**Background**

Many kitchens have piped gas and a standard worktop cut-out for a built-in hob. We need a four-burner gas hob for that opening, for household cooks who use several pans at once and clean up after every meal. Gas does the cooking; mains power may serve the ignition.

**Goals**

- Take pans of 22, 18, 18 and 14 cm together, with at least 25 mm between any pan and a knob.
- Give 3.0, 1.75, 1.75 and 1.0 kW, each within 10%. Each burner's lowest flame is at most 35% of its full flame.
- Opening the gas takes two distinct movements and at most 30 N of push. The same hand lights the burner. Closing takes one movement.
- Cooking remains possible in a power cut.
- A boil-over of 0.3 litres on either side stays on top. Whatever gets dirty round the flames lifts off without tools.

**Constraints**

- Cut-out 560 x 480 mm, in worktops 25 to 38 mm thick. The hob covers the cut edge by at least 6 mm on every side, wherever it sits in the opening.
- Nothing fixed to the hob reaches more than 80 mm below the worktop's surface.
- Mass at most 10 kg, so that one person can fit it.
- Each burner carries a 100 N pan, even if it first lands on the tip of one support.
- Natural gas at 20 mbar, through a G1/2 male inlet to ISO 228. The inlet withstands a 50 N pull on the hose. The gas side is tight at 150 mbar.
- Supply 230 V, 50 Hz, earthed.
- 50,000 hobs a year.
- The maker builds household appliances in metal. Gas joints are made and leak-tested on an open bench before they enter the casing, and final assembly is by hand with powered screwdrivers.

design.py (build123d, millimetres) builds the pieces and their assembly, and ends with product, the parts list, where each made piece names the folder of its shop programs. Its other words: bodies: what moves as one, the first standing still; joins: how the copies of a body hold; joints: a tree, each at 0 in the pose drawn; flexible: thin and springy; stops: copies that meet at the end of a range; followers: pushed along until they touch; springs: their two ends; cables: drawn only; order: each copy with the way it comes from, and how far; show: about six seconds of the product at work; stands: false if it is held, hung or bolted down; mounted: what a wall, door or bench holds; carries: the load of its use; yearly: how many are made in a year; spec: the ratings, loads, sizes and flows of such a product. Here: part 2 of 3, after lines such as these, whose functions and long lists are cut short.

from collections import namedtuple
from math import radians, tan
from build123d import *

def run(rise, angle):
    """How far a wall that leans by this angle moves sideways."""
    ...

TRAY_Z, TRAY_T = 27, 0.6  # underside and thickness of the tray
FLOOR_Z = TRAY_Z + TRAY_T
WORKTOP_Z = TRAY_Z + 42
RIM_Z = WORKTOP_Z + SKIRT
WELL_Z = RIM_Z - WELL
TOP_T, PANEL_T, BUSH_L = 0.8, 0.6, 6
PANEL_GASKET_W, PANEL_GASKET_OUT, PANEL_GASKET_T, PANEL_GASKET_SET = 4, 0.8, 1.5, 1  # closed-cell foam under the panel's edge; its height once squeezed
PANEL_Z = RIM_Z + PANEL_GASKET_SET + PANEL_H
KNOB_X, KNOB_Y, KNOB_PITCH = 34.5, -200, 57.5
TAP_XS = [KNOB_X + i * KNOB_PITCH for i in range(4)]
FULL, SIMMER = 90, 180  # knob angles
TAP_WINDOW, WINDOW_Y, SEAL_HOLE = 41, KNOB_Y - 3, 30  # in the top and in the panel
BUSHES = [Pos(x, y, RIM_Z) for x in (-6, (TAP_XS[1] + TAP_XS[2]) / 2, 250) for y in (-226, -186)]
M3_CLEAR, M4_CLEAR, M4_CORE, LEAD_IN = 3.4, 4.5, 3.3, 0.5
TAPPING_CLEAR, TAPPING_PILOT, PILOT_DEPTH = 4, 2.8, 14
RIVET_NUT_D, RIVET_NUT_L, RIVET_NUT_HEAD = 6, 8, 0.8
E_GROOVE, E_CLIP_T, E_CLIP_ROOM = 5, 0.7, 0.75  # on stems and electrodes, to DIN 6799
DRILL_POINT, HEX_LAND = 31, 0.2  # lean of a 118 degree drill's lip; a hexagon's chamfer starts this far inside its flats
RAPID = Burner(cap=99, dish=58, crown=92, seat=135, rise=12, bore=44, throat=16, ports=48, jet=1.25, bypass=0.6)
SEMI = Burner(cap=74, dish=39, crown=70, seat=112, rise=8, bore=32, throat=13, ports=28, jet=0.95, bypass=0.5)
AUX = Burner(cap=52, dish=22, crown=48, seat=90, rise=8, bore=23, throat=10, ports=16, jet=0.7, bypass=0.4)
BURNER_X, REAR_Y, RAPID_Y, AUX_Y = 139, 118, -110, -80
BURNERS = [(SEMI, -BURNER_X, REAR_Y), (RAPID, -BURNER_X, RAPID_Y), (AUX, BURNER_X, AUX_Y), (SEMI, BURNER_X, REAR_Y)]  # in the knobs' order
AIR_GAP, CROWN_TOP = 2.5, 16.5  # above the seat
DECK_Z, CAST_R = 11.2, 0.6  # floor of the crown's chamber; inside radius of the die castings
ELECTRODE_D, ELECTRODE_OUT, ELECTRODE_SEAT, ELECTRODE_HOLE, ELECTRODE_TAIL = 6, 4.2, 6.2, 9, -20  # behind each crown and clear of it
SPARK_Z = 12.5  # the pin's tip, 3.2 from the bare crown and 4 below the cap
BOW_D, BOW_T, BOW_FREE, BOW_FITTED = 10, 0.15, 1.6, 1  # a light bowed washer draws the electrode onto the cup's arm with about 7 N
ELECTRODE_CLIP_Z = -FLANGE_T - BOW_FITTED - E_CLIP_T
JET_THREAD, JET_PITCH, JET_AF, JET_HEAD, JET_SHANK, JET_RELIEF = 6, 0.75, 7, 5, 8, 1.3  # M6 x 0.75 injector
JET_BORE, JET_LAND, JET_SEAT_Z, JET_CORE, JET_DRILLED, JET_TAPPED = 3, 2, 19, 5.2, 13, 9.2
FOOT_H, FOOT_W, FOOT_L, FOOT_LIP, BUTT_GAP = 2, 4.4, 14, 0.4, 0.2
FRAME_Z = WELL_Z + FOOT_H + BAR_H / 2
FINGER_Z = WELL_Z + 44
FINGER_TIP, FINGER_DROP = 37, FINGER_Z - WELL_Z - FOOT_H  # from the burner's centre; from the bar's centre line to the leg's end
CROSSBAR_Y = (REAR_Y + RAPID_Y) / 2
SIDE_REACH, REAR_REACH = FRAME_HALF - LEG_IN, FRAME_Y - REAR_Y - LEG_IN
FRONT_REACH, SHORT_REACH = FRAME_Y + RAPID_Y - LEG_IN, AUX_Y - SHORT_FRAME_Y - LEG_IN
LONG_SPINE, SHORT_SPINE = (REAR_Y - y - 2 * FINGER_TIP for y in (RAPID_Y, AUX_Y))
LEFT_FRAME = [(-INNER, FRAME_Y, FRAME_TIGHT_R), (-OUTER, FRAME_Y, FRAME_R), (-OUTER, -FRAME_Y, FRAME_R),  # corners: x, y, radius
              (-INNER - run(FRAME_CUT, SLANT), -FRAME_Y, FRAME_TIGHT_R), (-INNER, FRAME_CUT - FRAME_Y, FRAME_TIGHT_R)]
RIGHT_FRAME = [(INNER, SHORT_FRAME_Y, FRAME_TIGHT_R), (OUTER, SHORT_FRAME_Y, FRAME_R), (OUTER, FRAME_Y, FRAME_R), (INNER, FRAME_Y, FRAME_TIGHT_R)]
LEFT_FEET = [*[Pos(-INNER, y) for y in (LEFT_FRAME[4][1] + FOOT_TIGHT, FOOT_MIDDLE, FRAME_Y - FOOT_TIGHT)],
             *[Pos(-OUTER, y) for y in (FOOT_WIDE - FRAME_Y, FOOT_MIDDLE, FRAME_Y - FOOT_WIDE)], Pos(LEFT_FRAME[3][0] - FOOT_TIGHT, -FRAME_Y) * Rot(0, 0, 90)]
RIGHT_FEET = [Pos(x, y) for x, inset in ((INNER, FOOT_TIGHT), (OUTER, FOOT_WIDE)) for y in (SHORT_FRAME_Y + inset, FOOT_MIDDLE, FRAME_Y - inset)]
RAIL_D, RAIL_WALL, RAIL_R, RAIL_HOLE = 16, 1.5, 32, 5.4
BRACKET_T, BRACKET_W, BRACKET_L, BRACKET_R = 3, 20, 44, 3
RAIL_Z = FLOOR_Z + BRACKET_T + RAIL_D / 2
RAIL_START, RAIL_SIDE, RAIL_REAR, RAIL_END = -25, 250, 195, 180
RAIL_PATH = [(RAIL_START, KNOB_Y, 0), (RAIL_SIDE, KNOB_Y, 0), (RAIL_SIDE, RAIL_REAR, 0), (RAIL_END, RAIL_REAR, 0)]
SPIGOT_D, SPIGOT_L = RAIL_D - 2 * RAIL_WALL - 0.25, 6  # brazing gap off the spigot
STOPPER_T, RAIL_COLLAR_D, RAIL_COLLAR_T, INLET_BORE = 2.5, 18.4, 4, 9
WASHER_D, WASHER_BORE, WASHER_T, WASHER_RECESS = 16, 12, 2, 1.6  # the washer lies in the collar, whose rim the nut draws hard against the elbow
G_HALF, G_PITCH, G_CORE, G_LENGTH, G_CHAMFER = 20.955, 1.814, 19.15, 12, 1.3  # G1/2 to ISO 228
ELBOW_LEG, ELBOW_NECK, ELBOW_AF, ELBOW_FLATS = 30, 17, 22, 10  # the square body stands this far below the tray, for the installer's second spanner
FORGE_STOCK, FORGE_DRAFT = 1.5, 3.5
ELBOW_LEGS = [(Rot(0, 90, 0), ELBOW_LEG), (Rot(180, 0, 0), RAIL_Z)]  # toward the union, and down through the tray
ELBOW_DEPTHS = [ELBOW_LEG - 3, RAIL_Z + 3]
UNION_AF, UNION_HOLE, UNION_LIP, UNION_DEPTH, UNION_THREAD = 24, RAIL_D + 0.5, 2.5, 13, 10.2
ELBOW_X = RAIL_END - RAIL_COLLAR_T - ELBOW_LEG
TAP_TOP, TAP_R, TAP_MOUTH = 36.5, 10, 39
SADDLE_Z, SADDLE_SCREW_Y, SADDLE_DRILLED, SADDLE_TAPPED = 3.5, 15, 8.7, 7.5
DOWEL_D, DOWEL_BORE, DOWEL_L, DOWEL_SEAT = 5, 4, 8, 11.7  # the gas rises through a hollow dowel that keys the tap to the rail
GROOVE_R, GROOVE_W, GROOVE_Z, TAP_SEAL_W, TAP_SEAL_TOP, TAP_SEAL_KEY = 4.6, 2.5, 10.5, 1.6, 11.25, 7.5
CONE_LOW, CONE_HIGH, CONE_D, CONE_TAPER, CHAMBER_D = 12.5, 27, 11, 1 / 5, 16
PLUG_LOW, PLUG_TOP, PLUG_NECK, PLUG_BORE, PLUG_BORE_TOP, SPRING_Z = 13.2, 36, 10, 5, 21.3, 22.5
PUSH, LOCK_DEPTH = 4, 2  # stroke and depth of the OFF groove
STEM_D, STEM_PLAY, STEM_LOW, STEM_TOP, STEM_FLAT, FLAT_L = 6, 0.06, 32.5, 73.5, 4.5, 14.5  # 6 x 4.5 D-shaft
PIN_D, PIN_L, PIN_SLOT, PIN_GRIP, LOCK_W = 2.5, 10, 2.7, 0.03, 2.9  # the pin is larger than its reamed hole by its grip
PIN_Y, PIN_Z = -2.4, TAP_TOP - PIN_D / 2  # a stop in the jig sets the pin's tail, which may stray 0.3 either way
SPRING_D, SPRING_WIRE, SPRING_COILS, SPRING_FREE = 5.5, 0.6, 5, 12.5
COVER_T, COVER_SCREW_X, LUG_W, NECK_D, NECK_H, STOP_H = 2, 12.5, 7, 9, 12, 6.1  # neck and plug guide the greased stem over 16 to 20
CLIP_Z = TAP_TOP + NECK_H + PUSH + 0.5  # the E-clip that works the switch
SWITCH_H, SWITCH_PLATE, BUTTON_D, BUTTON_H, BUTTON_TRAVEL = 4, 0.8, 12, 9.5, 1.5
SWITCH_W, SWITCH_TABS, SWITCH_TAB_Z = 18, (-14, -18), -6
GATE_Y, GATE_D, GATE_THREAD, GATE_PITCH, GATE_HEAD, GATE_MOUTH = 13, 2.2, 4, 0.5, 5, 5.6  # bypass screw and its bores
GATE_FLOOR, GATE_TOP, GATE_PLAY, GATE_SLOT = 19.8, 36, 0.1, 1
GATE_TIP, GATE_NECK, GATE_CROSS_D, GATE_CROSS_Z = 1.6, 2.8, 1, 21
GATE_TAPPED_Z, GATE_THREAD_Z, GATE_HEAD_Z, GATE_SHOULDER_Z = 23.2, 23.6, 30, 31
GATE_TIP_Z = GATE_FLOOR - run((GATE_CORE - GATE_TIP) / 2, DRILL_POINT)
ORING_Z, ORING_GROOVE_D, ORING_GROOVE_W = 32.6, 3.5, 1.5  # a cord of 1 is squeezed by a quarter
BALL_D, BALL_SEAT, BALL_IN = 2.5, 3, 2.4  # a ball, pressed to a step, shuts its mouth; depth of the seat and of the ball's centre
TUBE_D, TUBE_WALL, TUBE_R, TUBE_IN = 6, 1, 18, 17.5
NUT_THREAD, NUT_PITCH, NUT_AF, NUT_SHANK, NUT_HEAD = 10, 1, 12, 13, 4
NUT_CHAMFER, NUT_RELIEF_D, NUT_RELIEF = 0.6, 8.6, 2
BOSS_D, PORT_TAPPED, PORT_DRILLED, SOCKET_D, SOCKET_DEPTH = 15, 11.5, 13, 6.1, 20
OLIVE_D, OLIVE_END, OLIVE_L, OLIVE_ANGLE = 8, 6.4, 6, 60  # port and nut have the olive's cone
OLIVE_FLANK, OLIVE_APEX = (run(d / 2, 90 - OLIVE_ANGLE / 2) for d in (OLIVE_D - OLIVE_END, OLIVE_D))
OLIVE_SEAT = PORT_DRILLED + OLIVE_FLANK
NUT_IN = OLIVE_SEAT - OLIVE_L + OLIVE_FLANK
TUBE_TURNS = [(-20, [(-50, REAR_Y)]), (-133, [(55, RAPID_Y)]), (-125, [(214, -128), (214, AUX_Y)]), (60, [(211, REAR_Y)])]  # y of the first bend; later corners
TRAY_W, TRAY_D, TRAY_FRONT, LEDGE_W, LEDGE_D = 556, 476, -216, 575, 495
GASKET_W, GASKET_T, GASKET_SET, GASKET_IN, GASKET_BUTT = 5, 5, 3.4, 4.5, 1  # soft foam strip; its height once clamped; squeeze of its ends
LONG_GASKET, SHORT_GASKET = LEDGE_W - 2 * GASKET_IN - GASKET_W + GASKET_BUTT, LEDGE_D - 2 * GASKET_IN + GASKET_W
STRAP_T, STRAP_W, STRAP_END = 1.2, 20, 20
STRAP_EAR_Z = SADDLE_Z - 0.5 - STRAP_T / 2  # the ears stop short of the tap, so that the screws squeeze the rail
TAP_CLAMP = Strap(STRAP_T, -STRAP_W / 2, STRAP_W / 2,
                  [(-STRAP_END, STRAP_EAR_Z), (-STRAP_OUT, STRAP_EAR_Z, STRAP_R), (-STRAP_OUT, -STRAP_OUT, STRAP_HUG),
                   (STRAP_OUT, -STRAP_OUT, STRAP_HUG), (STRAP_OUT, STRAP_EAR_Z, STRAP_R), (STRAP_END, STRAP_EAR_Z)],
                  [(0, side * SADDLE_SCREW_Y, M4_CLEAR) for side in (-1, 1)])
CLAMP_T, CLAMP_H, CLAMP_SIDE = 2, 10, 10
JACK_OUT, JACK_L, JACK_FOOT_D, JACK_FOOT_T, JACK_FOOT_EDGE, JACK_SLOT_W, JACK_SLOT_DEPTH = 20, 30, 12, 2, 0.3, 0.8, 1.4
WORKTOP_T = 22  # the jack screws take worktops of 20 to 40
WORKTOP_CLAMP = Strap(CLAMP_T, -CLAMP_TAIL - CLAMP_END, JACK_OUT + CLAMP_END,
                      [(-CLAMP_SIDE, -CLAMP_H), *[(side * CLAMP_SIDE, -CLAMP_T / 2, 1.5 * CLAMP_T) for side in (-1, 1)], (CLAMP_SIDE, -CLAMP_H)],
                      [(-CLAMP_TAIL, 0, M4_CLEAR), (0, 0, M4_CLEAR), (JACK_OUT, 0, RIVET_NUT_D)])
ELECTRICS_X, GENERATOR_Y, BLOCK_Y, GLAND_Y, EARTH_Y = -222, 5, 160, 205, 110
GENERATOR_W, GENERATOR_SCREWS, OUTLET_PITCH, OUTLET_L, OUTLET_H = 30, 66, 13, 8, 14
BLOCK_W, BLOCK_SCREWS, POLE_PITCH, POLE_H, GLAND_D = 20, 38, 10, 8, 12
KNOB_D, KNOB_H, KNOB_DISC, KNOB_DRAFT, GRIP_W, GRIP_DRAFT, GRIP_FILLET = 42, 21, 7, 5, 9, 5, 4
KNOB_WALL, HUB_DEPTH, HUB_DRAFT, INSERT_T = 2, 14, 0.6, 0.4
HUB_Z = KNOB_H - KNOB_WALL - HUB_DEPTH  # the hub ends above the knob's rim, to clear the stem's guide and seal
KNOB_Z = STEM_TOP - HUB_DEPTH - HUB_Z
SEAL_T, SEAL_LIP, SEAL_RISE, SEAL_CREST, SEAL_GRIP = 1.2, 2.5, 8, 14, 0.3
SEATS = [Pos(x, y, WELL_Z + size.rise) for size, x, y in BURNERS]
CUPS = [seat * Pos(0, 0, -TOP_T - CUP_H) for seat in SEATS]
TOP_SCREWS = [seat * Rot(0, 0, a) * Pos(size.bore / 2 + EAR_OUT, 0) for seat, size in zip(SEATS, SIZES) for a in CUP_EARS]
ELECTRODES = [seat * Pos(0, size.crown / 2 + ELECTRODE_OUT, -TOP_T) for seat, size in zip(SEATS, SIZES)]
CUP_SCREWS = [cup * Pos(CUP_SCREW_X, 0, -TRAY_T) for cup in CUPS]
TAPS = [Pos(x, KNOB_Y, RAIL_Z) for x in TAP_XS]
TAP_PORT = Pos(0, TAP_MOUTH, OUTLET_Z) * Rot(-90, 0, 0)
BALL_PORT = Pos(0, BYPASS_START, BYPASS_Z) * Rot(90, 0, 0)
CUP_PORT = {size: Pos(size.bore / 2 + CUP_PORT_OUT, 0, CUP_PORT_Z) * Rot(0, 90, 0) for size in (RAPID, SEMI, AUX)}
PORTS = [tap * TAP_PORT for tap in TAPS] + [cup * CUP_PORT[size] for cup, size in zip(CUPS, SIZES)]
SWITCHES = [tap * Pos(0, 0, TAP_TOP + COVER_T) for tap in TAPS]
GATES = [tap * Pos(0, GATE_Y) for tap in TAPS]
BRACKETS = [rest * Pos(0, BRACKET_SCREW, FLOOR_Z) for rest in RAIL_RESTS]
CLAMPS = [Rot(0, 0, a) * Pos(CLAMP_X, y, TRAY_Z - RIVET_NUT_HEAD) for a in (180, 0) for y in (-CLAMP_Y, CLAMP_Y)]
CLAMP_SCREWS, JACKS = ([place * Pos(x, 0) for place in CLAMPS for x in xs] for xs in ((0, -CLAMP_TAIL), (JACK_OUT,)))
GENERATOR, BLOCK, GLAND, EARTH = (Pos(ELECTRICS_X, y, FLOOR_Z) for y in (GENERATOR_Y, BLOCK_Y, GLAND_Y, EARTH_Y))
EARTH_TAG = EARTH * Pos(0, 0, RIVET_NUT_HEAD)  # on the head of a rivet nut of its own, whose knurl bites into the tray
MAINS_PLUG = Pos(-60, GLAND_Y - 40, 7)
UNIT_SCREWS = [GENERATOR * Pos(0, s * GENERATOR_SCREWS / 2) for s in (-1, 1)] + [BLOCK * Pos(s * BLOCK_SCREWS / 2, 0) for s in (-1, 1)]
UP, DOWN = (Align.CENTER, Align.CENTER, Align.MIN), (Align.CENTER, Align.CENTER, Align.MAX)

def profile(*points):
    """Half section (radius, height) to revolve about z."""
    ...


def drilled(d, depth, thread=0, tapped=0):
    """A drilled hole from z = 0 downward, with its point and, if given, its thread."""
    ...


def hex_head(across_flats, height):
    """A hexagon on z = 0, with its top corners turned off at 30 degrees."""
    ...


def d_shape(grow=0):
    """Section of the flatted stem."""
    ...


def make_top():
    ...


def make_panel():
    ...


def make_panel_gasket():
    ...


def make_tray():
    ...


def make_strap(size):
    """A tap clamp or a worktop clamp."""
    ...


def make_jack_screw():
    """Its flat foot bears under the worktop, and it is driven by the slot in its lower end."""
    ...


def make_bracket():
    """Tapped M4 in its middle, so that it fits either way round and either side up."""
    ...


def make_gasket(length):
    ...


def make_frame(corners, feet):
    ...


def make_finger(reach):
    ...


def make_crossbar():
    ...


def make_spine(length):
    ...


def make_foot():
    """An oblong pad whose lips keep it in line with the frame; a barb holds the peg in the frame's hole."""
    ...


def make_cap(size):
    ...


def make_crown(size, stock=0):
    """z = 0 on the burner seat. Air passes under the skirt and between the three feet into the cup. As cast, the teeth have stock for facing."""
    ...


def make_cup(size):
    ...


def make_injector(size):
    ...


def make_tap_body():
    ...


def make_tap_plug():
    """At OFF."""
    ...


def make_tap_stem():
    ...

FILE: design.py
def make_tap_cover():
    """z = 0 on the tap body. Below hang the pin's track, broken by the OFF groove, and the wall that stops it at both ends."""
    inner, outer = PLUG_NECK / 2 + 0.3, CHAMBER_D / 2 - 0.25
    with BuildPart() as cover:
        revolve(profile((inner, 0), (inner + 0.4, -STOP_H), (outer - 0.25, -STOP_H), (outer, 0)))
        with BuildSketch(Plane.XZ):
            Polygon((-TAP_R, -LOCK_DEPTH), (PIN_D / 2, -LOCK_DEPTH), (PIN_D / 2 + 0.1, -STOP_H), (-TAP_R, -STOP_H))
        extrude(amount=TAP_R, both=True, mode=Mode.SUBTRACT)
        with Locations((PIN_D / 2, 0)):
            Box(LOCK_W, TAP_R, LOCK_DEPTH, align=(Align.MAX, Align.MIN, Align.MAX), mode=Mode.SUBTRACT)
        with BuildSketch() as plate:
            Circle(TAP_R)
            SlotCenterToCenter(2 * COVER_SCREW_X, LUG_W)
            fillet(plate.vertices().filter_by_position(Axis.X, -TAP_R, TAP_R), 2)
        extrude(plate.sketch, amount=COVER_T, taper=4)
        Cone(NECK_D / 2 + 0.2, NECK_D / 2 - 0.15, NECK_H, align=UP)
        fillet(cover.edges(Select.NEW).group_by(Axis.Z)[-1], CAST_R)
        Hole(STEM_D / 2)
        with Locations([(s * COVER_SCREW_X, 0) for s in (-1, 1)]):
            Cone(M3_CLEAR / 2, M3_CLEAR / 2 + 0.15, COVER_T, align=UP, mode=Mode.SUBTRACT)
    return cover.part


def make_tap_spring():
    return make_ring(SPRING_D, SPRING_D - 2 * SPRING_WIRE, STEM_LOW - SPRING_Z)  # the coil's envelope at its fitted length

def bypass_outline():
    """Radius and height, from the tip up."""
    neck, thread, head = GATE_NECK / 2, GATE_THREAD / 2, (GATE_HEAD - GATE_PLAY) / 2
    return [(GATE_TIP / 2, GATE_TIP_Z), (neck, GATE_TIP_Z + run(neck - GATE_TIP / 2, DRILL_POINT)), (neck, GATE_THREAD_Z),
            (thread, GATE_THREAD_Z + thread - neck), (thread, GATE_SHOULDER_Z), (head, GATE_SHOULDER_Z), (head, GATE_TOP)]


def make_bypass_screw(size):
    """Screwed onto its seat, it passes the simmer gas through its cross hole and its calibrated orifice; backed off, it passes more."""
    with BuildPart() as screw:
        revolve(profile((0, GATE_TIP_Z), *bypass_outline(), (0, GATE_TOP)))
        with Locations((0, 0, GATE_CROSS_Z)):
            Cylinder(GATE_CROSS_D / 2, GATE_HEAD, rotation=(90, 0, 0), mode=Mode.SUBTRACT)
            Cylinder(size.bypass / 2, GATE_HEAD, align=DOWN, mode=Mode.SUBTRACT)
        with BuildSketch(Plane.XZ):
            with Locations((ORING_GROOVE_D / 2, ORING_Z)):
                Rectangle(GATE_HEAD, ORING_GROOVE_W, align=(Align.MIN, Align.CENTER))
        revolve(mode=Mode.SUBTRACT)
        with Locations((0, 0, GATE_TOP)):
            Box(GATE_HEAD, GATE_SLOT, GATE_SLOT, align=DOWN, mode=Mode.SUBTRACT)
    return screw.part


def make_tap_seal():
    """At its free height on the rail; the tap squeezes it by a fifth. It hugs the groove's inner wall, and its key keeps its saddle in line with the rail."""
    bore = 2 * GROOVE_R - GROOVE_W - 0.1
    with BuildPart() as seal:
        add(make_ring(bore + 2 * TAP_SEAL_W, bore, TAP_SEAL_TOP))
        with Locations(((bore / 2 + TAP_SEAL_KEY) / 2, 0)):
            Box(TAP_SEAL_KEY - bore / 2, GROOVE_W - 0.2, TAP_SEAL_TOP, align=UP)
        Cylinder(RAIL_D / 2, RAIL_D, rotation=(0, 90, 0), mode=Mode.SUBTRACT)
    return seal.part


# ---- Pipework

def bent_tube(points, radius, d, wall):
    with BuildPart() as tube:
        with BuildLine() as path:
            FilletPolyline(points, radius=radius)
        with BuildSketch(Plane(points[0], z_dir=Vector(points[1]) - Vector(points[0]))):
            Circle(d / 2)
            Circle(d / 2 - wall, mode=Mode.SUBTRACT)
        sweep(path=path.wire())
    return tube.part


def make_rail():
    with BuildPart() as rail:
        add(bent_tube(RAIL_PATH, RAIL_R, RAIL_D, RAIL_WALL))
        with Locations([(x, KNOB_Y) for x in TAP_XS]):
            Cylinder(RAIL_HOLE / 2, RAIL_D, align=UP, mode=Mode.SUBTRACT)
    return rail.part


def feed_path(i):
    """Corners of the tube from tap i to its cup, measured from that tap."""
    start, end = ((PORTS[k] * Pos(0, 0, -TUBE_IN)).position for k in (i, i + 4))
    first_y, corners = TUBE_TURNS[i]
    points = [start, Vector(start.X, first_y, start.Z), *[Vector(x, y, end.Z) for x, y in corners], end]
    return [tuple(p - TAPS[i].position) for p in points]


def make_feed_tube(i):
    return bent_tube(feed_path(i), TUBE_R, TUBE_D, TUBE_WALL)


def make_tube_nut():
    """z = 0 at the nose, whose cone drives the olive onto its seat."""
    r, relief, end = NUT_THREAD / 2, NUT_RELIEF_D / 2, NUT_SHANK - NUT_RELIEF
    with BuildPart() as nut:
        with Locations((0, 0, NUT_SHANK)):
            add(hex_head(NUT_AF, NUT_HEAD))
        revolve(profile((0, OLIVE_APEX), (OLIVE_D / 2, 0), (r - NUT_CHAMFER, 0), (r, NUT_CHAMFER), (r, end), (relief, end), (relief, NUT_SHANK), (0, NUT_SHANK)))
        Hole(SOCKET_D / 2)
    return nut.part


def make_rail_end(d, thickness):
    """Brazed into the rail: the stopper, or the blank of the collar."""
    with BuildPart() as end:
        Cylinder(d / 2, thickness, align=UP)
        Cylinder(SPIGOT_D / 2, SPIGOT_L, align=DOWN)
        chamfer(end.edges().group_by(Axis.Z)[0], LEAD_IN)
    return end.part

def make_rail_collar():
    with BuildPart() as collar:
        add(make_rail_end(RAIL_COLLAR_D, RAIL_COLLAR_T))
        with Locations((0, 0, RAIL_COLLAR_T)):
            CounterBoreHole(INLET_BORE / 2, WASHER_D / 2, WASHER_RECESS)
    return collar.part


def make_union_nut():
    """z = 0 on the lip that bears behind the collar."""
    with BuildPart() as nut:
        with Locations((0, 0, UNION_DEPTH)):
            add(hex_head(UNION_AF, UNION_LIP + UNION_DEPTH), rotation=(180, 0, 0))
            Hole(UNION_HOLE / 2)
            Hole(G_CORE / 2, UNION_DEPTH)
            Hole(G_HALF / 2, UNION_THREAD)
    return nut.part


def elbow_blank(stock=0):
    """With stock on both threads and draft on their ends, this is the forging."""
    r, neck = G_HALF / 2 + stock / 2, ELBOW_NECK / 2
    with BuildPart() as blank:
        with BuildSketch(Plane.XZ):
            with Locations((0, ELBOW_AF / 2)):
                RectangleRounded(ELBOW_AF, ELBOW_AF / 2 + RAIL_Z - TRAY_Z + ELBOW_FLATS, 3, align=(Align.CENTER, Align.MAX))
        extrude(amount=ELBOW_AF / 2, both=True, taper=FORGE_DRAFT)
        fillet(blank.faces().filter_by(Plane.XZ).edges(), 1.2)
        for way, length in ELBOW_LEGS:
            root, end = length - G_LENGTH + stock / 2, length + 2 * stock
            add(way * revolve(profile((0, 0), (neck, 0), (neck, root - r + neck), (r, root), (r, end - G_CHAMFER), (r - G_CHAMFER, end), (0, end)), mode=Mode.PRIVATE))
        if stock:
            with BuildSketch(Plane.XZ):
                Rectangle(2 * (ELBOW_LEG + stock), 2 * (RAIL_Z + stock))
            extrude(amount=G_HALF, both=True, taper=FORGE_DRAFT, mode=Mode.INTERSECT)
    return blank.part


def make_inlet_elbow():
    with BuildPart() as elbow:
        add(elbow_blank())
        for (way, length), depth in zip(ELBOW_LEGS, ELBOW_DEPTHS):
            with Locations(way * Pos(0, 0, length)):
                add(drilled(INLET_BORE, depth), mode=Mode.SUBTRACT)
    return elbow.part


def make_ring(d, bore, thickness):
    """Any plain washer or sleeve."""
    with BuildPart() as ring:
        Cylinder(d / 2, thickness, align=UP)
        Hole(bore / 2)
    return ring.part


# ---- Knobs

def knob_form(inset=0):
    """Disc and grip bar inside one cone; inset by the wall, it is the hollow."""
    r, top, disc = KNOB_D / 2 - inset, KNOB_H - inset, KNOB_DISC - inset
    grip = GRIP_W / 2 - inset
    with BuildPart() as form:
        with BuildSketch(Plane.XZ) as front:
            half = [(r + 1, 0), (r + 1, disc), (grip + run(top - disc, GRIP_DRAFT), disc + 1), (grip, top)]
            Polygon(half + [(-x, z) for x, z in reversed(half)])
            fillet(front.vertices().group_by(Axis.Y)[2], GRIP_FILLET + inset)
        extrude(amount=KNOB_D, both=True)
        Cone(r, r - run(KNOB_H + 1, KNOB_DRAFT), KNOB_H + 1, align=UP, rotation=(0, 0, 90), mode=Mode.INTERSECT)
    return form.part


def make_knob():
    with BuildPart() as hollow:
        add(knob_form(KNOB_WALL))
        extrude(-d_shape(KNOB_WALL + INSERT_T).face().moved(Pos(0, 0, KNOB_H)), amount=KNOB_H - HUB_Z, taper=1, mode=Mode.SUBTRACT)  # the hub
    with BuildPart() as knob:
        add(knob_form())
        fillet(knob.faces().filter_by(GeomType.CONE).edges().filter_by(GeomType.LINE, reverse=True).filter_by_position(Axis.Z, 1, KNOB_H + 1), 0.8)
        add(hollow.part, mode=Mode.SUBTRACT)
        extrude(Pos(0, 0, HUB_Z) * d_shape(INSERT_T), amount=HUB_DEPTH, taper=HUB_DRAFT, mode=Mode.SUBTRACT)
        with Locations((0, KNOB_D / 2 - 5.5, KNOB_H)):
            Box(1, 3, 0.3, align=DOWN, mode=Mode.SUBTRACT)  # pointer
    return knob.part


def make_stem_seal():
    """z = 0 on the panel: a groove grips the hole's edge, and a hood over the stem's guide and clip hugs the stem."""
    hole, stem, bead, crest = SEAL_HOLE / 2 + SEAL_GRIP, STEM_D / 2 - SEAL_GRIP, SEAL_HOLE / 2 + 1, SEAL_CREST / 2
    with BuildPart() as seal:
        revolve(profile((stem, SEAL_RISE), (crest, SEAL_RISE), (hole - 2, 0), (hole - 2, -2), (hole - 0.6, -2), (bead, -1), (bead, -PANEL_T), (hole, -PANEL_T),
                        (hole, 0), (hole + SEAL_LIP, 0), (hole + SEAL_LIP, 1), (hole - 1.4, SEAL_T), (crest + 0.6, SEAL_RISE + SEAL_T), (stem, SEAL_RISE + SEAL_T)))
    return seal.part


# ---- Bought parts

def make_screw(d, length, head_d, head_h):
    with BuildPart() as screw:
        Cylinder(head_d / 2, head_h, align=UP)
        fillet(screw.edges().group_by(Axis.Z)[-1], 0.55 * head_h)
        Cylinder(d / 2, length, align=DOWN)
    return screw.part


def make_nut(d, across_flats, height):
    with BuildPart() as nut:
        with BuildSketch():
            RegularPolygon(across_flats / 2, 6, major_radius=False)
        extrude(amount=height)
        Hole(d / 2)
    return nut.part


def make_rivet_nut():
    with BuildPart() as nut:
        Cylinder(RIVET_NUT_D / 2 + 1.5, RIVET_NUT_HEAD, align=UP)
        Cylinder(RIVET_NUT_D / 2, RIVET_NUT_L, align=UP)  # setting it raises a bulge behind the sheet
        Hole(2)
    return nut.part


def make_cross_pin():
    with BuildPart() as pin:
        Cylinder(PIN_D / 2, PIN_L, align=UP)
    return pin.part


def make_e_clip():
    with BuildPart() as clip:
        add(make_ring(11, E_GROOVE, E_CLIP_T))
        Box(11, 4.2, 2, align=(Align.MIN, Align.CENTER, Align.CENTER), mode=Mode.SUBTRACT)
    return clip.part


def make_bowed_washer():
    """z = 0 under its crest, on the E-clip; its raised sides press on the cup's arm."""
    r = BOW_D / 2
    with BuildPart() as washer:
        with BuildSketch(Plane.YZ):
            with BuildLine():
                ThreePointArc((-r - 0.1, BOW_FITTED + 0.2), (0, BOW_T / 2), (r + 0.1, BOW_FITTED + 0.2))
            trace(line_width=BOW_T)
        extrude(amount=r, both=True)
        add(make_ring(BOW_D, ELECTRODE_SEAT, BOW_FREE), mode=Mode.INTERSECT)
    return washer.part


def make_ball():
    with BuildPart() as ball:
        Sphere(BALL_D / 2)
    return ball.part


def make_o_ring():
    with BuildPart() as ring:
        Torus(ORING_GROOVE_D / 2 + 0.5, 0.5)
    return ring.part


def make_olive():
    with BuildPart() as olive:
        revolve(profile((TUBE_D / 2, 0), (OLIVE_END / 2, 0), (OLIVE_D / 2, OLIVE_FLANK), (OLIVE_D / 2, OLIVE_L - OLIVE_FLANK),
                        (OLIVE_END / 2, OLIVE_L), (TUBE_D / 2, OLIVE_L)))
    return olive.part


def make_knob_insert():
    """A slit spring sleeve: its flat presses on the stem, and two barbs bite into the knob."""
    with BuildPart() as insert:
        extrude(d_shape(INSERT_T + 0.1), amount=HUB_DEPTH - 1, taper=HUB_DRAFT)
        with BuildSketch(Plane.XZ):
            with Locations((0, 3)):
                Trapezoid(STEM_D + 2 * INSERT_T + 0.5, 2, 80)
        extrude(amount=0.8, both=True)
        extrude(d_shape() & d_shape().moved(Pos(0, 0.15)), amount=HUB_DEPTH, mode=Mode.SUBTRACT)
        Box(1.5, STEM_D, HUB_DEPTH, align=(Align.CENTER, Align.MIN, Align.MIN), mode=Mode.SUBTRACT)
    return insert.part


def make_electrode():
    """z = 0 under the collar that rests on the cup's arm; below the arm sit a bowed washer and an E-clip. A crown slides off its tapered nose."""
    r, neck, groove, tip = ELECTRODE_D / 2, E_GROOVE / 2, ELECTRODE_CLIP_Z, TOP_T + SPARK_Z
    with BuildPart() as electrode:
        revolve(profile((0, ELECTRODE_TAIL), (1, ELECTRODE_TAIL), (1, -15), (r, -15), (r, groove), (neck, groove), (neck, groove + E_CLIP_ROOM),
                        (r, groove + E_CLIP_ROOM), (r, 0), (r + 1, 0), (r + 1, 1.5), (r, 1.5), (r, tip - 4), (r / 2, tip - 1), (1, tip - 1), (1, tip), (0, tip)))
    return electrode.part


def make_switch():
    """Its steel ears lie under the cover screws; the contact box hangs in front of the tap."""
    with BuildPart() as switch:
        with BuildSketch(Plane.YZ):
            Polygon((8, 0), (8, SWITCH_H), (-20, SWITCH_H), (-20, SWITCH_TAB_Z - 3), (-12, SWITCH_TAB_Z - 3), (-12, 0))
        extrude(amount=SWITCH_W / 2, both=True)
        with BuildSketch():
            SlotCenterToCenter(2 * COVER_SCREW_X, LUG_W)
        extrude(amount=SWITCH_PLATE)
        Hole(BUTTON_D / 2 + 0.1)
        with GridLocations(2 * COVER_SCREW_X, 0, 2, 1):
            Hole(M3_CLEAR / 2)
    return switch.part


def make_generator():
    """Six shrouded tabs in a row: live, four spark outlets, neutral."""
    with BuildPart() as generator:
        Box(GENERATOR_W, 6 * OUTLET_PITCH, 24, align=UP)
        with BuildSketch(Plane.YZ.offset(GENERATOR_W / 2)):
            with Locations((0, OUTLET_H)), GridLocations(OUTLET_PITCH, 0, 6, 1):
                Circle(4)
        extrude(amount=OUTLET_L)
        with GridLocations(0, GENERATOR_SCREWS, 1, 2):
            Hole(TAPPING_PILOT / 2, PILOT_DEPTH)
    return generator.part


def make_terminal_block():
    with BuildPart() as block:
        Box(BLOCK_SCREWS + 10, BLOCK_W, 18, align=UP)
        with GridLocations(BLOCK_SCREWS, 0, 2, 1):
            Hole(TAPPING_PILOT / 2, PILOT_DEPTH)
    return block.part


def make_gland():
    with BuildPart() as gland:
        add(make_nut(GLAND_D, 15, 3.5))
        revolve(profile((3, -8), (GLAND_D / 2, -8), (GLAND_D / 2, 5.5), (8.4, 5.5), (8.4, 16), (GLAND_D / 2, 22), (3, 22)))
    return gland.part


def make_earth_tag():
    with BuildPart() as tag:
        add(make_ring(8, 4.3, 0.8))
        with Locations((0, 6, 0)):
            Box(4, 6, 0.8, align=UP)
        with Locations((0, 12, 0)):
            Box(4, 8, 4, align=UP)
    return tag.part


def make_mains_plug():
    """Flat three-pin plug to CEI 23-50; the cord enters at x = 0."""
    with BuildPart() as plug:
        with BuildSketch(Plane.YZ):
            SlotOverall(34, 14)
        extrude(amount=35)
        with BuildSketch(Plane.YZ.offset(35)):
            with GridLocations(9.5, 0, 3, 1):
                Circle(2)
        extrude(amount=19)
    return plug.part


if __name__ == "__main__":
    FLIP = Rot(180, 0, 0)
    cups, crowns, caps, jets, bypasses = ({size: make(size) for size in (RAPID, SEMI, AUX)} for make in (make_cup, make_crown, make_cap, make_injector, make_bypass_screw))
    side_finger, rear_finger, crossbar, foot = make_finger(SIDE_REACH), make_finger(REAR_REACH), make_crossbar(), make_foot()
    body, plug, stem, cover, spring = make_tap_body(), make_tap_plug(), make_tap_stem(), make_tap_cover(), make_tap_spring()
    tap_seal, tube_nut, knob, stem_seal = make_tap_seal(), make_tube_nut(), make_knob(), make_stem_seal()
    tap_clamp, bracket, clamp, jack = make_strap(TAP_CLAMP), make_bracket(), make_strap(WORKTOP_CLAMP), make_jack_screw()
    long_gasket, short_gasket = make_gasket(LONG_GASKET), make_gasket(SHORT_GASKET)
    pin, dowel, ball, e_clip = make_cross_pin(), make_ring(DOWEL_D, DOWEL_BORE, DOWEL_L), make_ball(), make_e_clip()
    o_ring, olive, insert, bowed_washer = make_o_ring(), make_olive(), make_knob_insert(), make_bowed_washer()
    electrode, switch, button = make_electrode(), make_switch(), make_ring(BUTTON_D, NECK_D + 0.6, BUTTON_H)
    bush, rivet_nut = make_ring(7, 4, BUSH_L), make_rivet_nut()
    m4x6, m4x8, m4x10 = (make_screw(4, length, 8, 3.1) for length in (6, 8, 10))
    m3x8, tapping = make_screw(3, 8, 5.6, 2.4), make_screw(3.5, 13, 6.6, 2.9)
    pans = [Pos(x, y, FINGER_Z) for _, x, y in BURNERS]
    union = Pos(RAIL_END, RAIL_REAR, RAIL_Z) * Rot(0, -90, 0)
    gasket_z = WORKTOP_Z + GASKET_SET - GASKET_T

    assembly = Compound(children=[
        Pos(0, 0, TRAY_Z) * make_tray(),  # Tray
        Pos(0, 0, RIM_Z) * make_top(),  # Top
        Pos(0, 0, RIM_Z + PANEL_GASKET_SET) * make_panel(),  # Control panel
        Pos(0, 0, RIM_Z) * make_panel_gasket(),  # Panel gasket
        *[place * bush for place in BUSHES],  # Weld bush
        *[place * Pos(0, 0, -TOP_T) * FLIP * m4x6 for place in BUSHES],  # Panel screw
        *[place * m4x8 for place in TOP_SCREWS],  # Top screw
        *[Rot(0, 0, a) * Pos(0, LEDGE_D / 2 - GASKET_IN, gasket_z) * long_gasket for a in (0, 180)],  # Long gasket
        *[Rot(0, 0, a) * Pos(0, LEDGE_W / 2 - GASKET_IN, gasket_z) * short_gasket for a in (90, 270)],  # Short gasket
        *[place * clamp for place in CLAMPS],  # Worktop clamp
        *[place * rivet_nut for place in CLAMP_SCREWS + [place * Pos(0, 0, RIVET_NUT_HEAD) * FLIP for place in JACKS] + [EARTH_TAG * FLIP]],  # Rivet nut
        *[place * Pos(0, 0, -CLAMP_T) * FLIP * m4x10 for place in CLAMP_SCREWS],  # Clamp screw
        *[place * Pos(0, 0, WORKTOP_Z - WORKTOP_T - JACK_FOOT_T - place.position.Z) * jack for place in JACKS],  # Jack screw

        Pos(0, 0, FRAME_Z) * make_frame(LEFT_FRAME, LEFT_FEET),  # Left frame
        Pos(0, 0, FRAME_Z) * make_frame(RIGHT_FRAME, RIGHT_FEET),  # Right frame
        *[pan * Rot(0, 0, a) * side_finger for pan in pans for a in (0, 180)],  # Side finger
        *[pan * Rot(0, 0, 90) * rear_finger for pan in pans[::3]],  # Rear finger
        pans[1] * Rot(0, 0, -90) * make_finger(FRONT_REACH),  # Front finger
        pans[2] * Rot(0, 0, -90) * make_finger(SHORT_REACH),  # Short finger
        *[Pos(x, CROSSBAR_Y, FINGER_Z) * crossbar for x in (-BURNER_X, BURNER_X)],  # Crossbar
        pans[0] * Rot(0, 0, -90) * Pos(FINGER_TIP, 0) * make_spine(LONG_SPINE),  # Long spine
        pans[3] * Rot(0, 0, -90) * Pos(FINGER_TIP, 0) * make_spine(SHORT_SPINE),  # Short spine
        *[place * Pos(0, 0, WELL_Z + FOOT_H) * foot for place in LEFT_FEET + RIGHT_FEET],  # Foot

        CUPS[1] * cups[RAPID],  # Rapid cup
        *[cup * cups[SEMI] for cup in CUPS[::3]],  # Semi rapid cup
        CUPS[2] * cups[AUX],  # Auxiliary cup
        CUPS[1] * Pos(0, 0, JET_SEAT_Z) * jets[RAPID],  # Rapid injector
        *[cup * Pos(0, 0, JET_SEAT_Z) * jets[SEMI] for cup in CUPS[::3]],  # Semi rapid injector

        CUPS[2] * Pos(0, 0, JET_SEAT_Z) * jets[AUX],  # Auxiliary injector
        SEATS[1] * crowns[RAPID],  # Rapid crown
        *[seat * crowns[SEMI] for seat in SEATS[::3]],  # Semi rapid crown
        SEATS[2] * crowns[AUX],  # Auxiliary crown
        SEATS[1] * Pos(0, 0, CROWN_TOP) * caps[RAPID],  # Rapid cap
        *[seat * Pos(0, 0, CROWN_TOP) * caps[SEMI] for seat in SEATS[::3]],  # Semi rapid cap
        SEATS[2] * Pos(0, 0, CROWN_TOP) * caps[AUX],  # Auxiliary cap
        *[place * FLIP * m4x6 for place in CUP_SCREWS],  # Cup screw
        *[place * electrode for place in ELECTRODES],  # Electrode
        *[place * Pos(0, 0, ELECTRODE_CLIP_Z + E_CLIP_T) * bowed_washer for place in ELECTRODES],  # Electrode washer
        *[place * Pos(0, 0, ELECTRODE_CLIP_Z) * Rot(0, 0, -90) * e_clip for place in ELECTRODES],  # Electrode clip

        Pos(0, 0, RAIL_Z) * make_rail(),  # Gas rail
        Pos(RAIL_START, KNOB_Y, RAIL_Z) * Rot(0, -90, 0) * make_rail_end(RAIL_D, STOPPER_T),  # Rail stopper
        union * make_rail_collar(),  # Rail collar
        union * make_union_nut(),  # Union nut
        union * Pos(0, 0, RAIL_COLLAR_T - WASHER_RECESS) * make_ring(WASHER_D, WASHER_BORE, WASHER_T),  # Union gasket
        Pos(ELBOW_X, RAIL_REAR, RAIL_Z) * make_inlet_elbow(),  # Inlet elbow
        *[place * bracket for place in BRACKETS],  # Rail bracket
        *[place * Pos(0, 0, -TRAY_T) * FLIP * m4x6 for place in BRACKETS],  # Bracket screw
        TAPS[0] * make_feed_tube(0),  # Rear left tube
        TAPS[1] * make_feed_tube(1),  # Front left tube
        TAPS[2] * make_feed_tube(2),  # Front right tube
        TAPS[3] * make_feed_tube(3),  # Rear right tube
        *[port * Pos(0, 0, -NUT_IN) * tube_nut for port in PORTS],  # Tube nut
        *[port * Pos(0, 0, -OLIVE_SEAT) * olive for port in PORTS],  # Olive

        *[tap * body for tap in TAPS],  # Tap body
        *[tap * plug for tap in TAPS],  # Tap plug
        *[tap * stem for tap in TAPS],  # Tap stem
        *[tap * Pos(0, PIN_Y, PIN_Z) * Rot(-90, 0, 0) * pin for tap in TAPS],  # Cross pin
        *[tap * Pos(0, 0, SPRING_Z) * spring for tap in TAPS],  # Tap spring
        *[tap * Pos(0, 0, TAP_TOP) * cover for tap in TAPS],  # Tap cover
        *[place * Pos(s * COVER_SCREW_X, 0, SWITCH_PLATE) * m3x8 for place in SWITCHES for s in (-1, 1)],  # Cover screw
        GATES[1] * bypasses[RAPID],  # Rapid bypass screw
        *[place * bypasses[SEMI] for place in GATES[::3]],  # Semi rapid bypass screw
        GATES[2] * bypasses[AUX],  # Auxiliary bypass screw
        *[tap * BALL_PORT * Pos(0, 0, -BALL_IN) * ball for tap in TAPS],  # Port ball
        *[place * Pos(0, 0, ORING_Z) * o_ring for place in GATES],  # Bypass seal
        *[tap * Pos(0, 0, DOWEL_SEAT - DOWEL_L) * dowel for tap in TAPS],  # Tap dowel
        *[tap * tap_seal for tap in TAPS],  # Tap seal
        *[tap * tap_clamp for tap in TAPS],  # Tap clamp
        *[tap * Pos(0, s * SADDLE_SCREW_Y, STRAP_EAR_Z - STRAP_T / 2) * FLIP * m4x8 for tap in TAPS for s in (-1, 1)],  # Saddle screw
        *[place * switch for place in SWITCHES],  # Ignition switch
        *[tap * Pos(0, 0, CLIP_Z - PUSH + BUTTON_TRAVEL - BUTTON_H) * button for tap in TAPS],  # Switch plunger
        *[tap * Pos(0, 0, CLIP_Z) * Rot(0, 0, -90) * e_clip for tap in TAPS],  # Stem clip
        *[Pos(x, KNOB_Y, PANEL_Z) * stem_seal for x in TAP_XS],  # Stem seal
        *[tap * Pos(0, 0, KNOB_Z) * knob for tap in TAPS],  # Knob
        *[tap * Pos(0, 0, KNOB_Z + HUB_Z) * insert for tap in TAPS],  # Knob insert

        GENERATOR * make_generator(),  # Spark generator
        BLOCK * make_terminal_block(),  # Terminal block
        *[place * Pos(0, 0, -TRAY_T) * FLIP * tapping for place in UNIT_SCREWS],  # Unit screw
        GLAND * make_gland(),  # Cord gland
        GLAND * Pos(0, 0, -TRAY_T) * FLIP * make_nut(GLAND_D, 18, 6),  # Gland nut
        EARTH_TAG * make_earth_tag(),  # Earth tag
        EARTH_TAG * Pos(0, 0, 0.8) * make_ring(8, 4.3, 0.5),  # Earth washer
        EARTH_TAG * Pos(0, 0, 1.3) * m4x10,  # Earth screw
        MAINS_PLUG * make_mains_plug(),  # Mains plug
    ])


# ---- The product: joints, wiring and order of assembly

X, Y, Z, LEFT, FRONT, BELOW = (1, 0, 0), (0, 1, 0), (0, 0, 1), (-1, 0, 0), (0, -1, 0), (0, 0, -1)
NUMBERS = (1, 2, 3, 4)
BURNER_NAMES = {1: "Semi rapid {}-1", 2: "Rapid {}-1", 3: "Auxiliary {}-1", 4: "Semi rapid {}-2"}
TUBE_NAMES = {1: "Rear left tube", 2: "Front left tube", 3: "Front right tube", 4: "Rear right tube"}


def copies(name, count, first=1):
    return [f"{name}-{n}" for n in range(first, first + count)]


SUPPORTS = [  # frame, crossbar, fingers, spine, feet
    ("Left frame-1", "Crossbar-1", [*copies("Side finger", 4), "Rear finger-1", "Front finger-1"], "Long spine-1", copies("Foot", len(LEFT_FEET))),
    ("Right frame-1", "Crossbar-2", [*copies("Side finger", 4, 5), "Rear finger-2", "Short finger-1"], "Short spine-1", copies("Foot", len(RIGHT_FEET), len(LEFT_FEET) + 1))]


def burner(n, piece):
    return BURNER_NAMES[n].format(piece)


def at(place, x=0, y=0, z=0):
    return list((place * Pos(x, y, z)).position)


def in_sizes(piece):
    return [f"{size} {piece}" for size in ("Rapid", "Semi rapid", "Auxiliary")]


def thread(d, pitch, start, end, place=Pos(), male=False):
    return {"male": male, "d": d, "pitch": pitch, "from": at(place, z=start), "to": at(place, z=end)}


THREADS = {
    "Tap body": [thread(NUT_THREAD, NUT_PITCH, 0, -PORT_TAPPED, TAP_PORT), thread(GATE_THREAD, GATE_PITCH, GATE_HEAD_Z, GATE_TAPPED_Z, Pos(0, GATE_Y))],
    "Jack screw": [thread(4, 0.7, -JACK_L, -1, male=True)],
    "Rail bracket": [thread(4, 0.7, BRACKET_T, 0)],
    "Tube nut": [thread(NUT_THREAD, NUT_PITCH, NUT_CHAMFER, NUT_SHANK - NUT_RELIEF, male=True)],
    "Union nut": [thread(G_HALF, G_PITCH, UNION_DEPTH, UNION_DEPTH - UNION_THREAD)],
    "Inlet elbow": [thread(G_HALF, G_PITCH, length - G_CHAMFER, length - G_LENGTH, way, male=True) for way, length in ELBOW_LEGS],
    **{name: [thread(GATE_THREAD, GATE_PITCH, GATE_THREAD_Z, GATE_HEAD_Z, male=True)] for name in in_sizes("bypass screw")},
    **{name: [thread(JET_THREAD, JET_PITCH, -JET_SHANK, -JET_RELIEF, male=True)] for name in in_sizes("injector")},
    **{name: [thread(NUT_THREAD, NUT_PITCH, 0, -PORT_TAPPED, port), thread(JET_THREAD, JET_PITCH, JET_SEAT_Z, JET_SEAT_Z - JET_TAPPED)]
       for name, port in zip(in_sizes("cup"), CUP_PORT.values())}}


def made(material, finish, *names):
    return {name: {"folder": name.lower().replace(" ", "_"), "material": material, "finish": finish,
                   **({"threads": THREADS[name]} if name in THREADS else {})} for name in names}


def put(names, way=None, travel=60):
    return {"put": [names] if isinstance(names, str) else names, **({"from": way, "travel": travel} if way else {})}


def group(name, *steps):
    return {"group": name, "steps": list(steps)}


def lead(colour, *points, d=2.2):
    return {"d": d, "finish": f"{colour} rubber", "through": [["frame", point, way] for point, way in points]}


def cord(aside):
    """From the plug up through the gland, where the sheath ends."""
    return [(at(MAINS_PLUG, 0, aside), LEFT), (at(GLAND, 14, aside, -17), LEFT), (at(GLAND, 0, aside, -8), Z), (at(GLAND, 0, aside, 25), Z)]


def wiring():
    """Live feeds the four switches in parallel, and through them the generator; the sparks return through the earthed tray."""
    live, neutral, earth = ([at(BLOCK, i * POLE_PITCH, s * BLOCK_W / 2, POLE_H) for s in (1, -1)] for i in (-1, 1, 0))
    tabs = [at(GENERATOR, GENERATOR_W / 2 + OUTLET_L, (i - 2.5) * OUTLET_PITCH, OUTLET_H) for i in range(6)]
    switched, fed = ([[at(place, s * SWITCH_W / 2, y, SWITCH_TAB_Z) for s in (-1, 1)] for place in SWITCHES] for y in SWITCH_TABS)
    low, high = FLOOR_Z + 10, RAIL_Z + 22
    cables = [lead("black", *cord(0), d=6)]  # the cord is 1.2 m long and the earth leads are green and yellow
    for colour, pole, aside in (("brown", live, -1.8), ("green", earth, 0), ("blue", neutral, 1.8)):
        cables.append(lead(colour, *cord(aside), ([pole[0][0], GLAND_Y - 20, FLOOR_Z + 22], BELOW), (pole[0], FRONT), d=1.8))
    cables += [lead("green", (earth[1], FRONT), (at(EARTH_TAG, 0, 16, 2), FRONT)),
               lead("blue", (neutral[1], FRONT), (at(GENERATOR, 35, 50, OUTLET_H), FRONT), (tabs[5], LEFT)),
               lead("brown", (live[1], FRONT), (at(GENERATOR, -28, 0, 10), FRONT), ([-215, -185, low], X), ([-50, -204, high], X), (fed[0][0], X)),
               lead("red", (tabs[0], X), ([-200, -60, low], FRONT), ([-190, -175, low], X), ([-50, -198, high], X), (switched[0][0], X))]
    for colour, row in (("brown", fed), ("red", switched)):
        cables += [lead(colour, (a[1], X), (b[0], X)) for a, b in zip(row, row[1:])]
    for tab, i in zip(tabs[1:5], (1, 2, 3, 0)):
        x, y, z = at(ELECTRODES[i], z=ELECTRODE_TAIL)
        cables.append(lead("white", (tab, X), ([x - 42, (y + tab[1]) / 2 if x < 0 else y, low], (0, y - tab[1], 0) if x < 0 else X), ([x, y, z], Z)))
    return cables


def tap_steps(n):
    return [group(f"stem {n}", put(f"Tap stem-{n}"), put(f"Cross pin-{n}", Y)),
            group(f"bypass {n}", put(burner(n, "bypass screw")), put(f"Bypass seal-{n}", Z)),
            group(f"tap {n}", put(f"Tap body-{n}"), put(f"Port ball-{n}", FRONT), put(f"Tap dowel-{n}", BELOW), put(f"Tap plug-{n}", Z), put(f"Tap spring-{n}", Z),
                  put(f"@stem {n}", Z), put(f"Tap cover-{n}", Z), put([f"Ignition switch-{n}", f"Switch plunger-{n}"], Z),
                  put(copies("Cover screw", 2, 2 * n - 1), Z), put(f"Stem clip-{n}", Y), put(f"@bypass {n}", Z), put(f"Tap seal-{n}", BELOW))]


def burner_steps(n):
    return [group(f"cup {n}", put(burner(n, "cup")), put(burner(n, "injector"), Z), put(f"Electrode-{n}", Z),
                  put(f"Electrode washer-{n}", BELOW), put(f"Electrode clip-{n}", Y)),
            group(f"feed {n}", put(f"{TUBE_NAMES[n]}-1"), put(f"Tube nut-{n}", FRONT), put(f"Olive-{n}", FRONT),
                  put(f"Tube nut-{n + 4}", LEFT), put(f"Olive-{n + 4}", LEFT), put(f"@cup {n}", LEFT, 100))]


def support_steps(n, frame, crossbar, fingers, spine, feet):
    return [group(f"support {n}", put(frame), put([crossbar, *fingers], Z), put(spine, Z), put(feet, BELOW)), put(f"@support {n}", Z)]


def tap_joints(n):
    centre = at(TAPS[n - 1], z=CONE_HIGH)
    return [{"name": f"turn {n}", "type": "hinge", "on": "frame", "moves": f"plug {n}", "at": centre, "axis": Z, "range": [0, SIMMER],
             "after": {f"push {n}": PUSH}, "holds_by": [f"Tap plug-{n}", f"Tap body-{n}"]},  # half the push frees it, and only leaving OFF needs one
            {"name": f"push {n}", "type": "slide", "on": f"plug {n}", "moves": f"knob {n}", "at": centre, "axis": BELOW,
             "range": [0, PUSH]},  # away from OFF the cover's track keeps the knob down by the groove's depth
            {"name": f"spark {n}", "type": "slide", "on": "frame", "moves": f"plunger {n}", "at": centre, "axis": BELOW,
             "range": [0, BUTTON_TRAVEL]},  # as far as the stem takes it; the switch has 0.6 more
            {"name": f"simmer {n}", "type": "screw", "on": "frame", "moves": f"needle {n}", "at": at(GATES[n - 1], z=GATE_HEAD_Z), "axis": Z, "pitch": GATE_PITCH,
             "range": [0, 15 * 360], "comes_out": True, "holds_by": [f"Bypass seal-{n}", f"Tap body-{n}"]}]


def tap_stops(n):
    pin, cover, body = (f"{name}-{n}" for name in ("Cross pin", "Tap cover", "Tap body"))
    ends = [("turn", 0, pin, cover), ("turn", SIMMER, pin, cover), ("push", 0, pin, cover), ("push", PUSH, pin, body), ("simmer", 0, burner(n, "bypass screw"), body)]
    return [{"joint": f"{joint} {n}", "at": end, "between": [piece, meets]} for joint, end, piece, meets in ends]


def station_joins(n):
    return [[f"Cross pin-{n}", f"Tap stem-{n}", "press"], [f"Knob insert-{n}", f"Knob-{n}", "press"], [f"Knob insert-{n}", f"Tap stem-{n}", "clamp"],
            [f"Tap clamp-{n}", "Gas rail-1", "clamp"], [f"Tap dowel-{n}", f"Tap body-{n}", "press"], [f"Port ball-{n}", f"Tap body-{n}", "press"],
            [f"Olive-{n}", f"{TUBE_NAMES[n]}-1", "crimp"], [f"Olive-{n + 4}", f"{TUBE_NAMES[n]}-1", "crimp"],  # closed by tightening the nuts
            [burner(n, "crown"), burner(n, "cup"), "rests"], [burner(n, "cap"), burner(n, "crown"), "rests"]]


def support_joins(frame, crossbar, fingers, spine, feet):
    return ([[bar, frame, "weld"] for bar in (crossbar, *fingers)] + [[spine, crossbar, "weld"]]  # MAG in a jig: beside each leg, and all round the spine's notch
            + [[foot, frame, "press"] for foot in feet] + [[foot, "Top-1", "rests"] for foot in feet])


product = {
    "name": "Built-in four-burner gas hob",
    "yearly": 50000,
    "pieces": {
        **made("stainless steel 304", "brushed stainless steel", "Top"),
        **made("stainless steel 304", "polished stainless steel", "Control panel"),
        **made("galvanised steel DX51D", "zinc steel", "Tray", "Worktop clamp", "Tap clamp"),
        **made("foam", "dark grey foam", "Long gasket", "Short gasket", "Panel gasket"),
        # supports and caps have no paint but vitreous enamel, fired on
        **made("mild steel S235", "black enamel paint", "Left frame", "Right frame", "Side finger", "Rear finger", "Front finger", "Short finger",
               "Crossbar", "Long spine", "Short spine"),
        **made("silicone", "black rubber", "Foot"),
        **made("rubber NBR", "black rubber", "Tap seal", "Stem seal", "Union gasket"),
        **made("aluminium A380", "aluminium", *in_sizes("cup"), *in_sizes("crown"), "Tap cover"),
        **made("steel DC01", "#35373b enamel paint", *in_sizes("cap")),
        **made("brass C360", "brass", *in_sizes("injector"), *in_sizes("bypass screw"), "Tap plug", "Tap stem", "Tube nut"),
        **made("brass CW617N", "brass", "Tap body", "Inlet elbow"),
        **made("mild steel S235", "zinc steel", "Gas rail", "Rail collar", "Rail bracket"),
        **made("free-cutting steel 11SMnPb30", "zinc steel", "Union nut"),
        **made("cold-heading steel C10C", "zinc steel", "Rail stopper", "Jack screw"),
        **made("aluminium 3003-H14", "aluminium", *TUBE_NAMES.values()),
        **made("stainless steel 304", "stainless steel", "Tap spring"),
        **made("PC-ABS", "chrome", "Knob"),
        **{name: {"bought": "ISO7045 M4x6"} for name in ("Panel screw", "Cup screw", "Bracket screw")},
        **{name: {"bought": "ISO7045 M4x10"} for name in ("Clamp screw", "Earth screw")},
        **{name: {"bought": "DIN6799 5"} for name in ("Electrode clip", "Stem clip")},
        **{name: {"bought": "gas tap ignition switch 250 V 0.5 A T125, closes at 0.7 of 2.1 mm travel", "finish": "#8a3324 plastic"}
           for name in ("Ignition switch", "Switch plunger")},
        "Top screw": {"bought": "ISO7045 M4x8", "material": "stainless steel 304", "finish": "stainless steel"},
        "Saddle screw": {"bought": "ISO7045 M4x8"},
        "Cover screw": {"bought": "ISO7045 M3x8"},
        "Port ball": {"bought": f"BALL {BALL_D}"},
        "Cross pin": {"bought": "hardened dowel pin ISO 8734 2.5 m6 x 10, 58 HRC", "material": "bearing steel 100Cr6", "finish": "steel"},
        "Tap dowel": {"bought": "light slotted spring pin ISO 13337 5 x 8", "material": "stainless spring steel 301",
                      "finish": "stainless steel"},
        "Bypass seal": {"bought": "ORING 3.5x1", "material": "rubber NBR"},
        "Unit screw": {"bought": "TAPPING 3.5x13"},
        "Earth washer": {"bought": "toothed lock washer for M4", "material": "spring steel", "finish": "zinc steel"},
        "Cord gland": {"bought": "GLAND M12"},
        "Gland nut": {"bought": "ISO4035 M12x1.5"},
        "Weld bush": {"bought": "stud-welding bush M4 x 6, tapped through", "material": "stainless steel 304", "finish": "stainless steel",
                      "threads": [thread(4, 0.7, 0, BUSH_L)]},
        "Rivet nut": {"bought": "knurled blind rivet nut M4, flat head", "material": "mild steel S235", "finish": "zinc steel",
                      "threads": [thread(4, 0.7, 0, RIVET_NUT_L)]},
        "Olive": {"bought": "compression olive for 6 mm tube, 60 degree cones", "material": "brass C260", "finish": "brass"},
        "Knob insert": {"bought": "barbed knob spring clip for a 6 mm D-shaft", "material": "spring steel", "finish": "blackened steel", "flexible": True},
        "Electrode": {"bought": "spark electrode 15 kV, ceramic", "material": "ceramic", "finish": "white ceramic", "grams": 4},
        "Electrode washer": {"bought": f"curved spring washer {ELECTRODE_SEAT} x {BOW_D} x {BOW_T}, {BOW_FREE} high when free", "material": "spring steel",
                             "finish": "blackened steel", "flexible": True},

        "Spark generator": {"bought": "ignition transformer 230 V 1 W, four outlets of 15 kV", "finish": "#8a3324 plastic", "grams": 90},
        "Terminal block": {"bought": "covered terminal block, 3 poles, 250 V, with a 1 A fuse in the live pole", "finish": "black plastic", "grams": 15},
        "Earth tag": {"bought": "crimp ring terminal M4", "material": "copper", "finish": "tin"},
        "Mains plug": {"bought": "earthed mains plug 250 V 10 A, moulded on its cord", "finish": "black plastic", "grams": 30},
    },
    "bodies": {"frame": [],
               **{f"plug {n}": [f"Tap plug-{n}", f"Tap spring-{n}"] for n in NUMBERS},
               **{f"knob {n}": [f"{name}-{n}" for name in ("Tap stem", "Cross pin", "Stem clip", "Knob insert", "Knob")] for n in NUMBERS},
               **{f"needle {n}": [burner(n, "bypass screw"), f"Bypass seal-{n}"] for n in NUMBERS},
               **{f"plunger {n}": [f"Switch plunger-{n}"] for n in NUMBERS}},
    "joins": [*[join for n in NUMBERS for join in station_joins(n)],
              *[join for support in SUPPORTS for join in support_joins(*support)],
              *[[bush, "Control panel-1", "weld"] for bush in copies("Weld bush", 6)],  # stud welds
              *[[nut, sheet, "crimp"] for nut, sheet in zip(copies("Rivet nut", 13), ["Tray-1"] * 8 + copies("Worktop clamp", 4) + ["Tray-1"])],  # set like blind rivets
              *[[bracket, "Gas rail-1", "weld"] for bracket in copies("Rail bracket", 4)],  # MAG, in the flare on each side
              *[[end, "Gas rail-1", "solder"] for end in ("Rail stopper-1", "Rail collar-1")],  # brazed, as no soft solder may hold gas
              *[[strip, "Tray-1", "glue"] for strip in copies("Long gasket", 2) + copies("Short gasket", 2)], ["Panel gasket-1", "Top-1", "glue"]],  # self-adhesive
    "joints": [joint for n in NUMBERS for joint in tap_joints(n)],
    "stops": [stop for n in NUMBERS for stop in tap_stops(n)],
    "followers": [{"joint": f"spark {n}", "between": [f"Switch plunger-{n}", f"Stem clip-{n}"], "toward": -1} for n in NUMBERS],
    "springs": [{"copy": f"Tap spring-{n}", "from": [f"plug {n}", at(tap, z=SPRING_Z)], "to": [f"knob {n}", at(tap, z=STEM_LOW)]} for n, tap in zip(NUMBERS, TAPS)],
    "cables": wiring(),
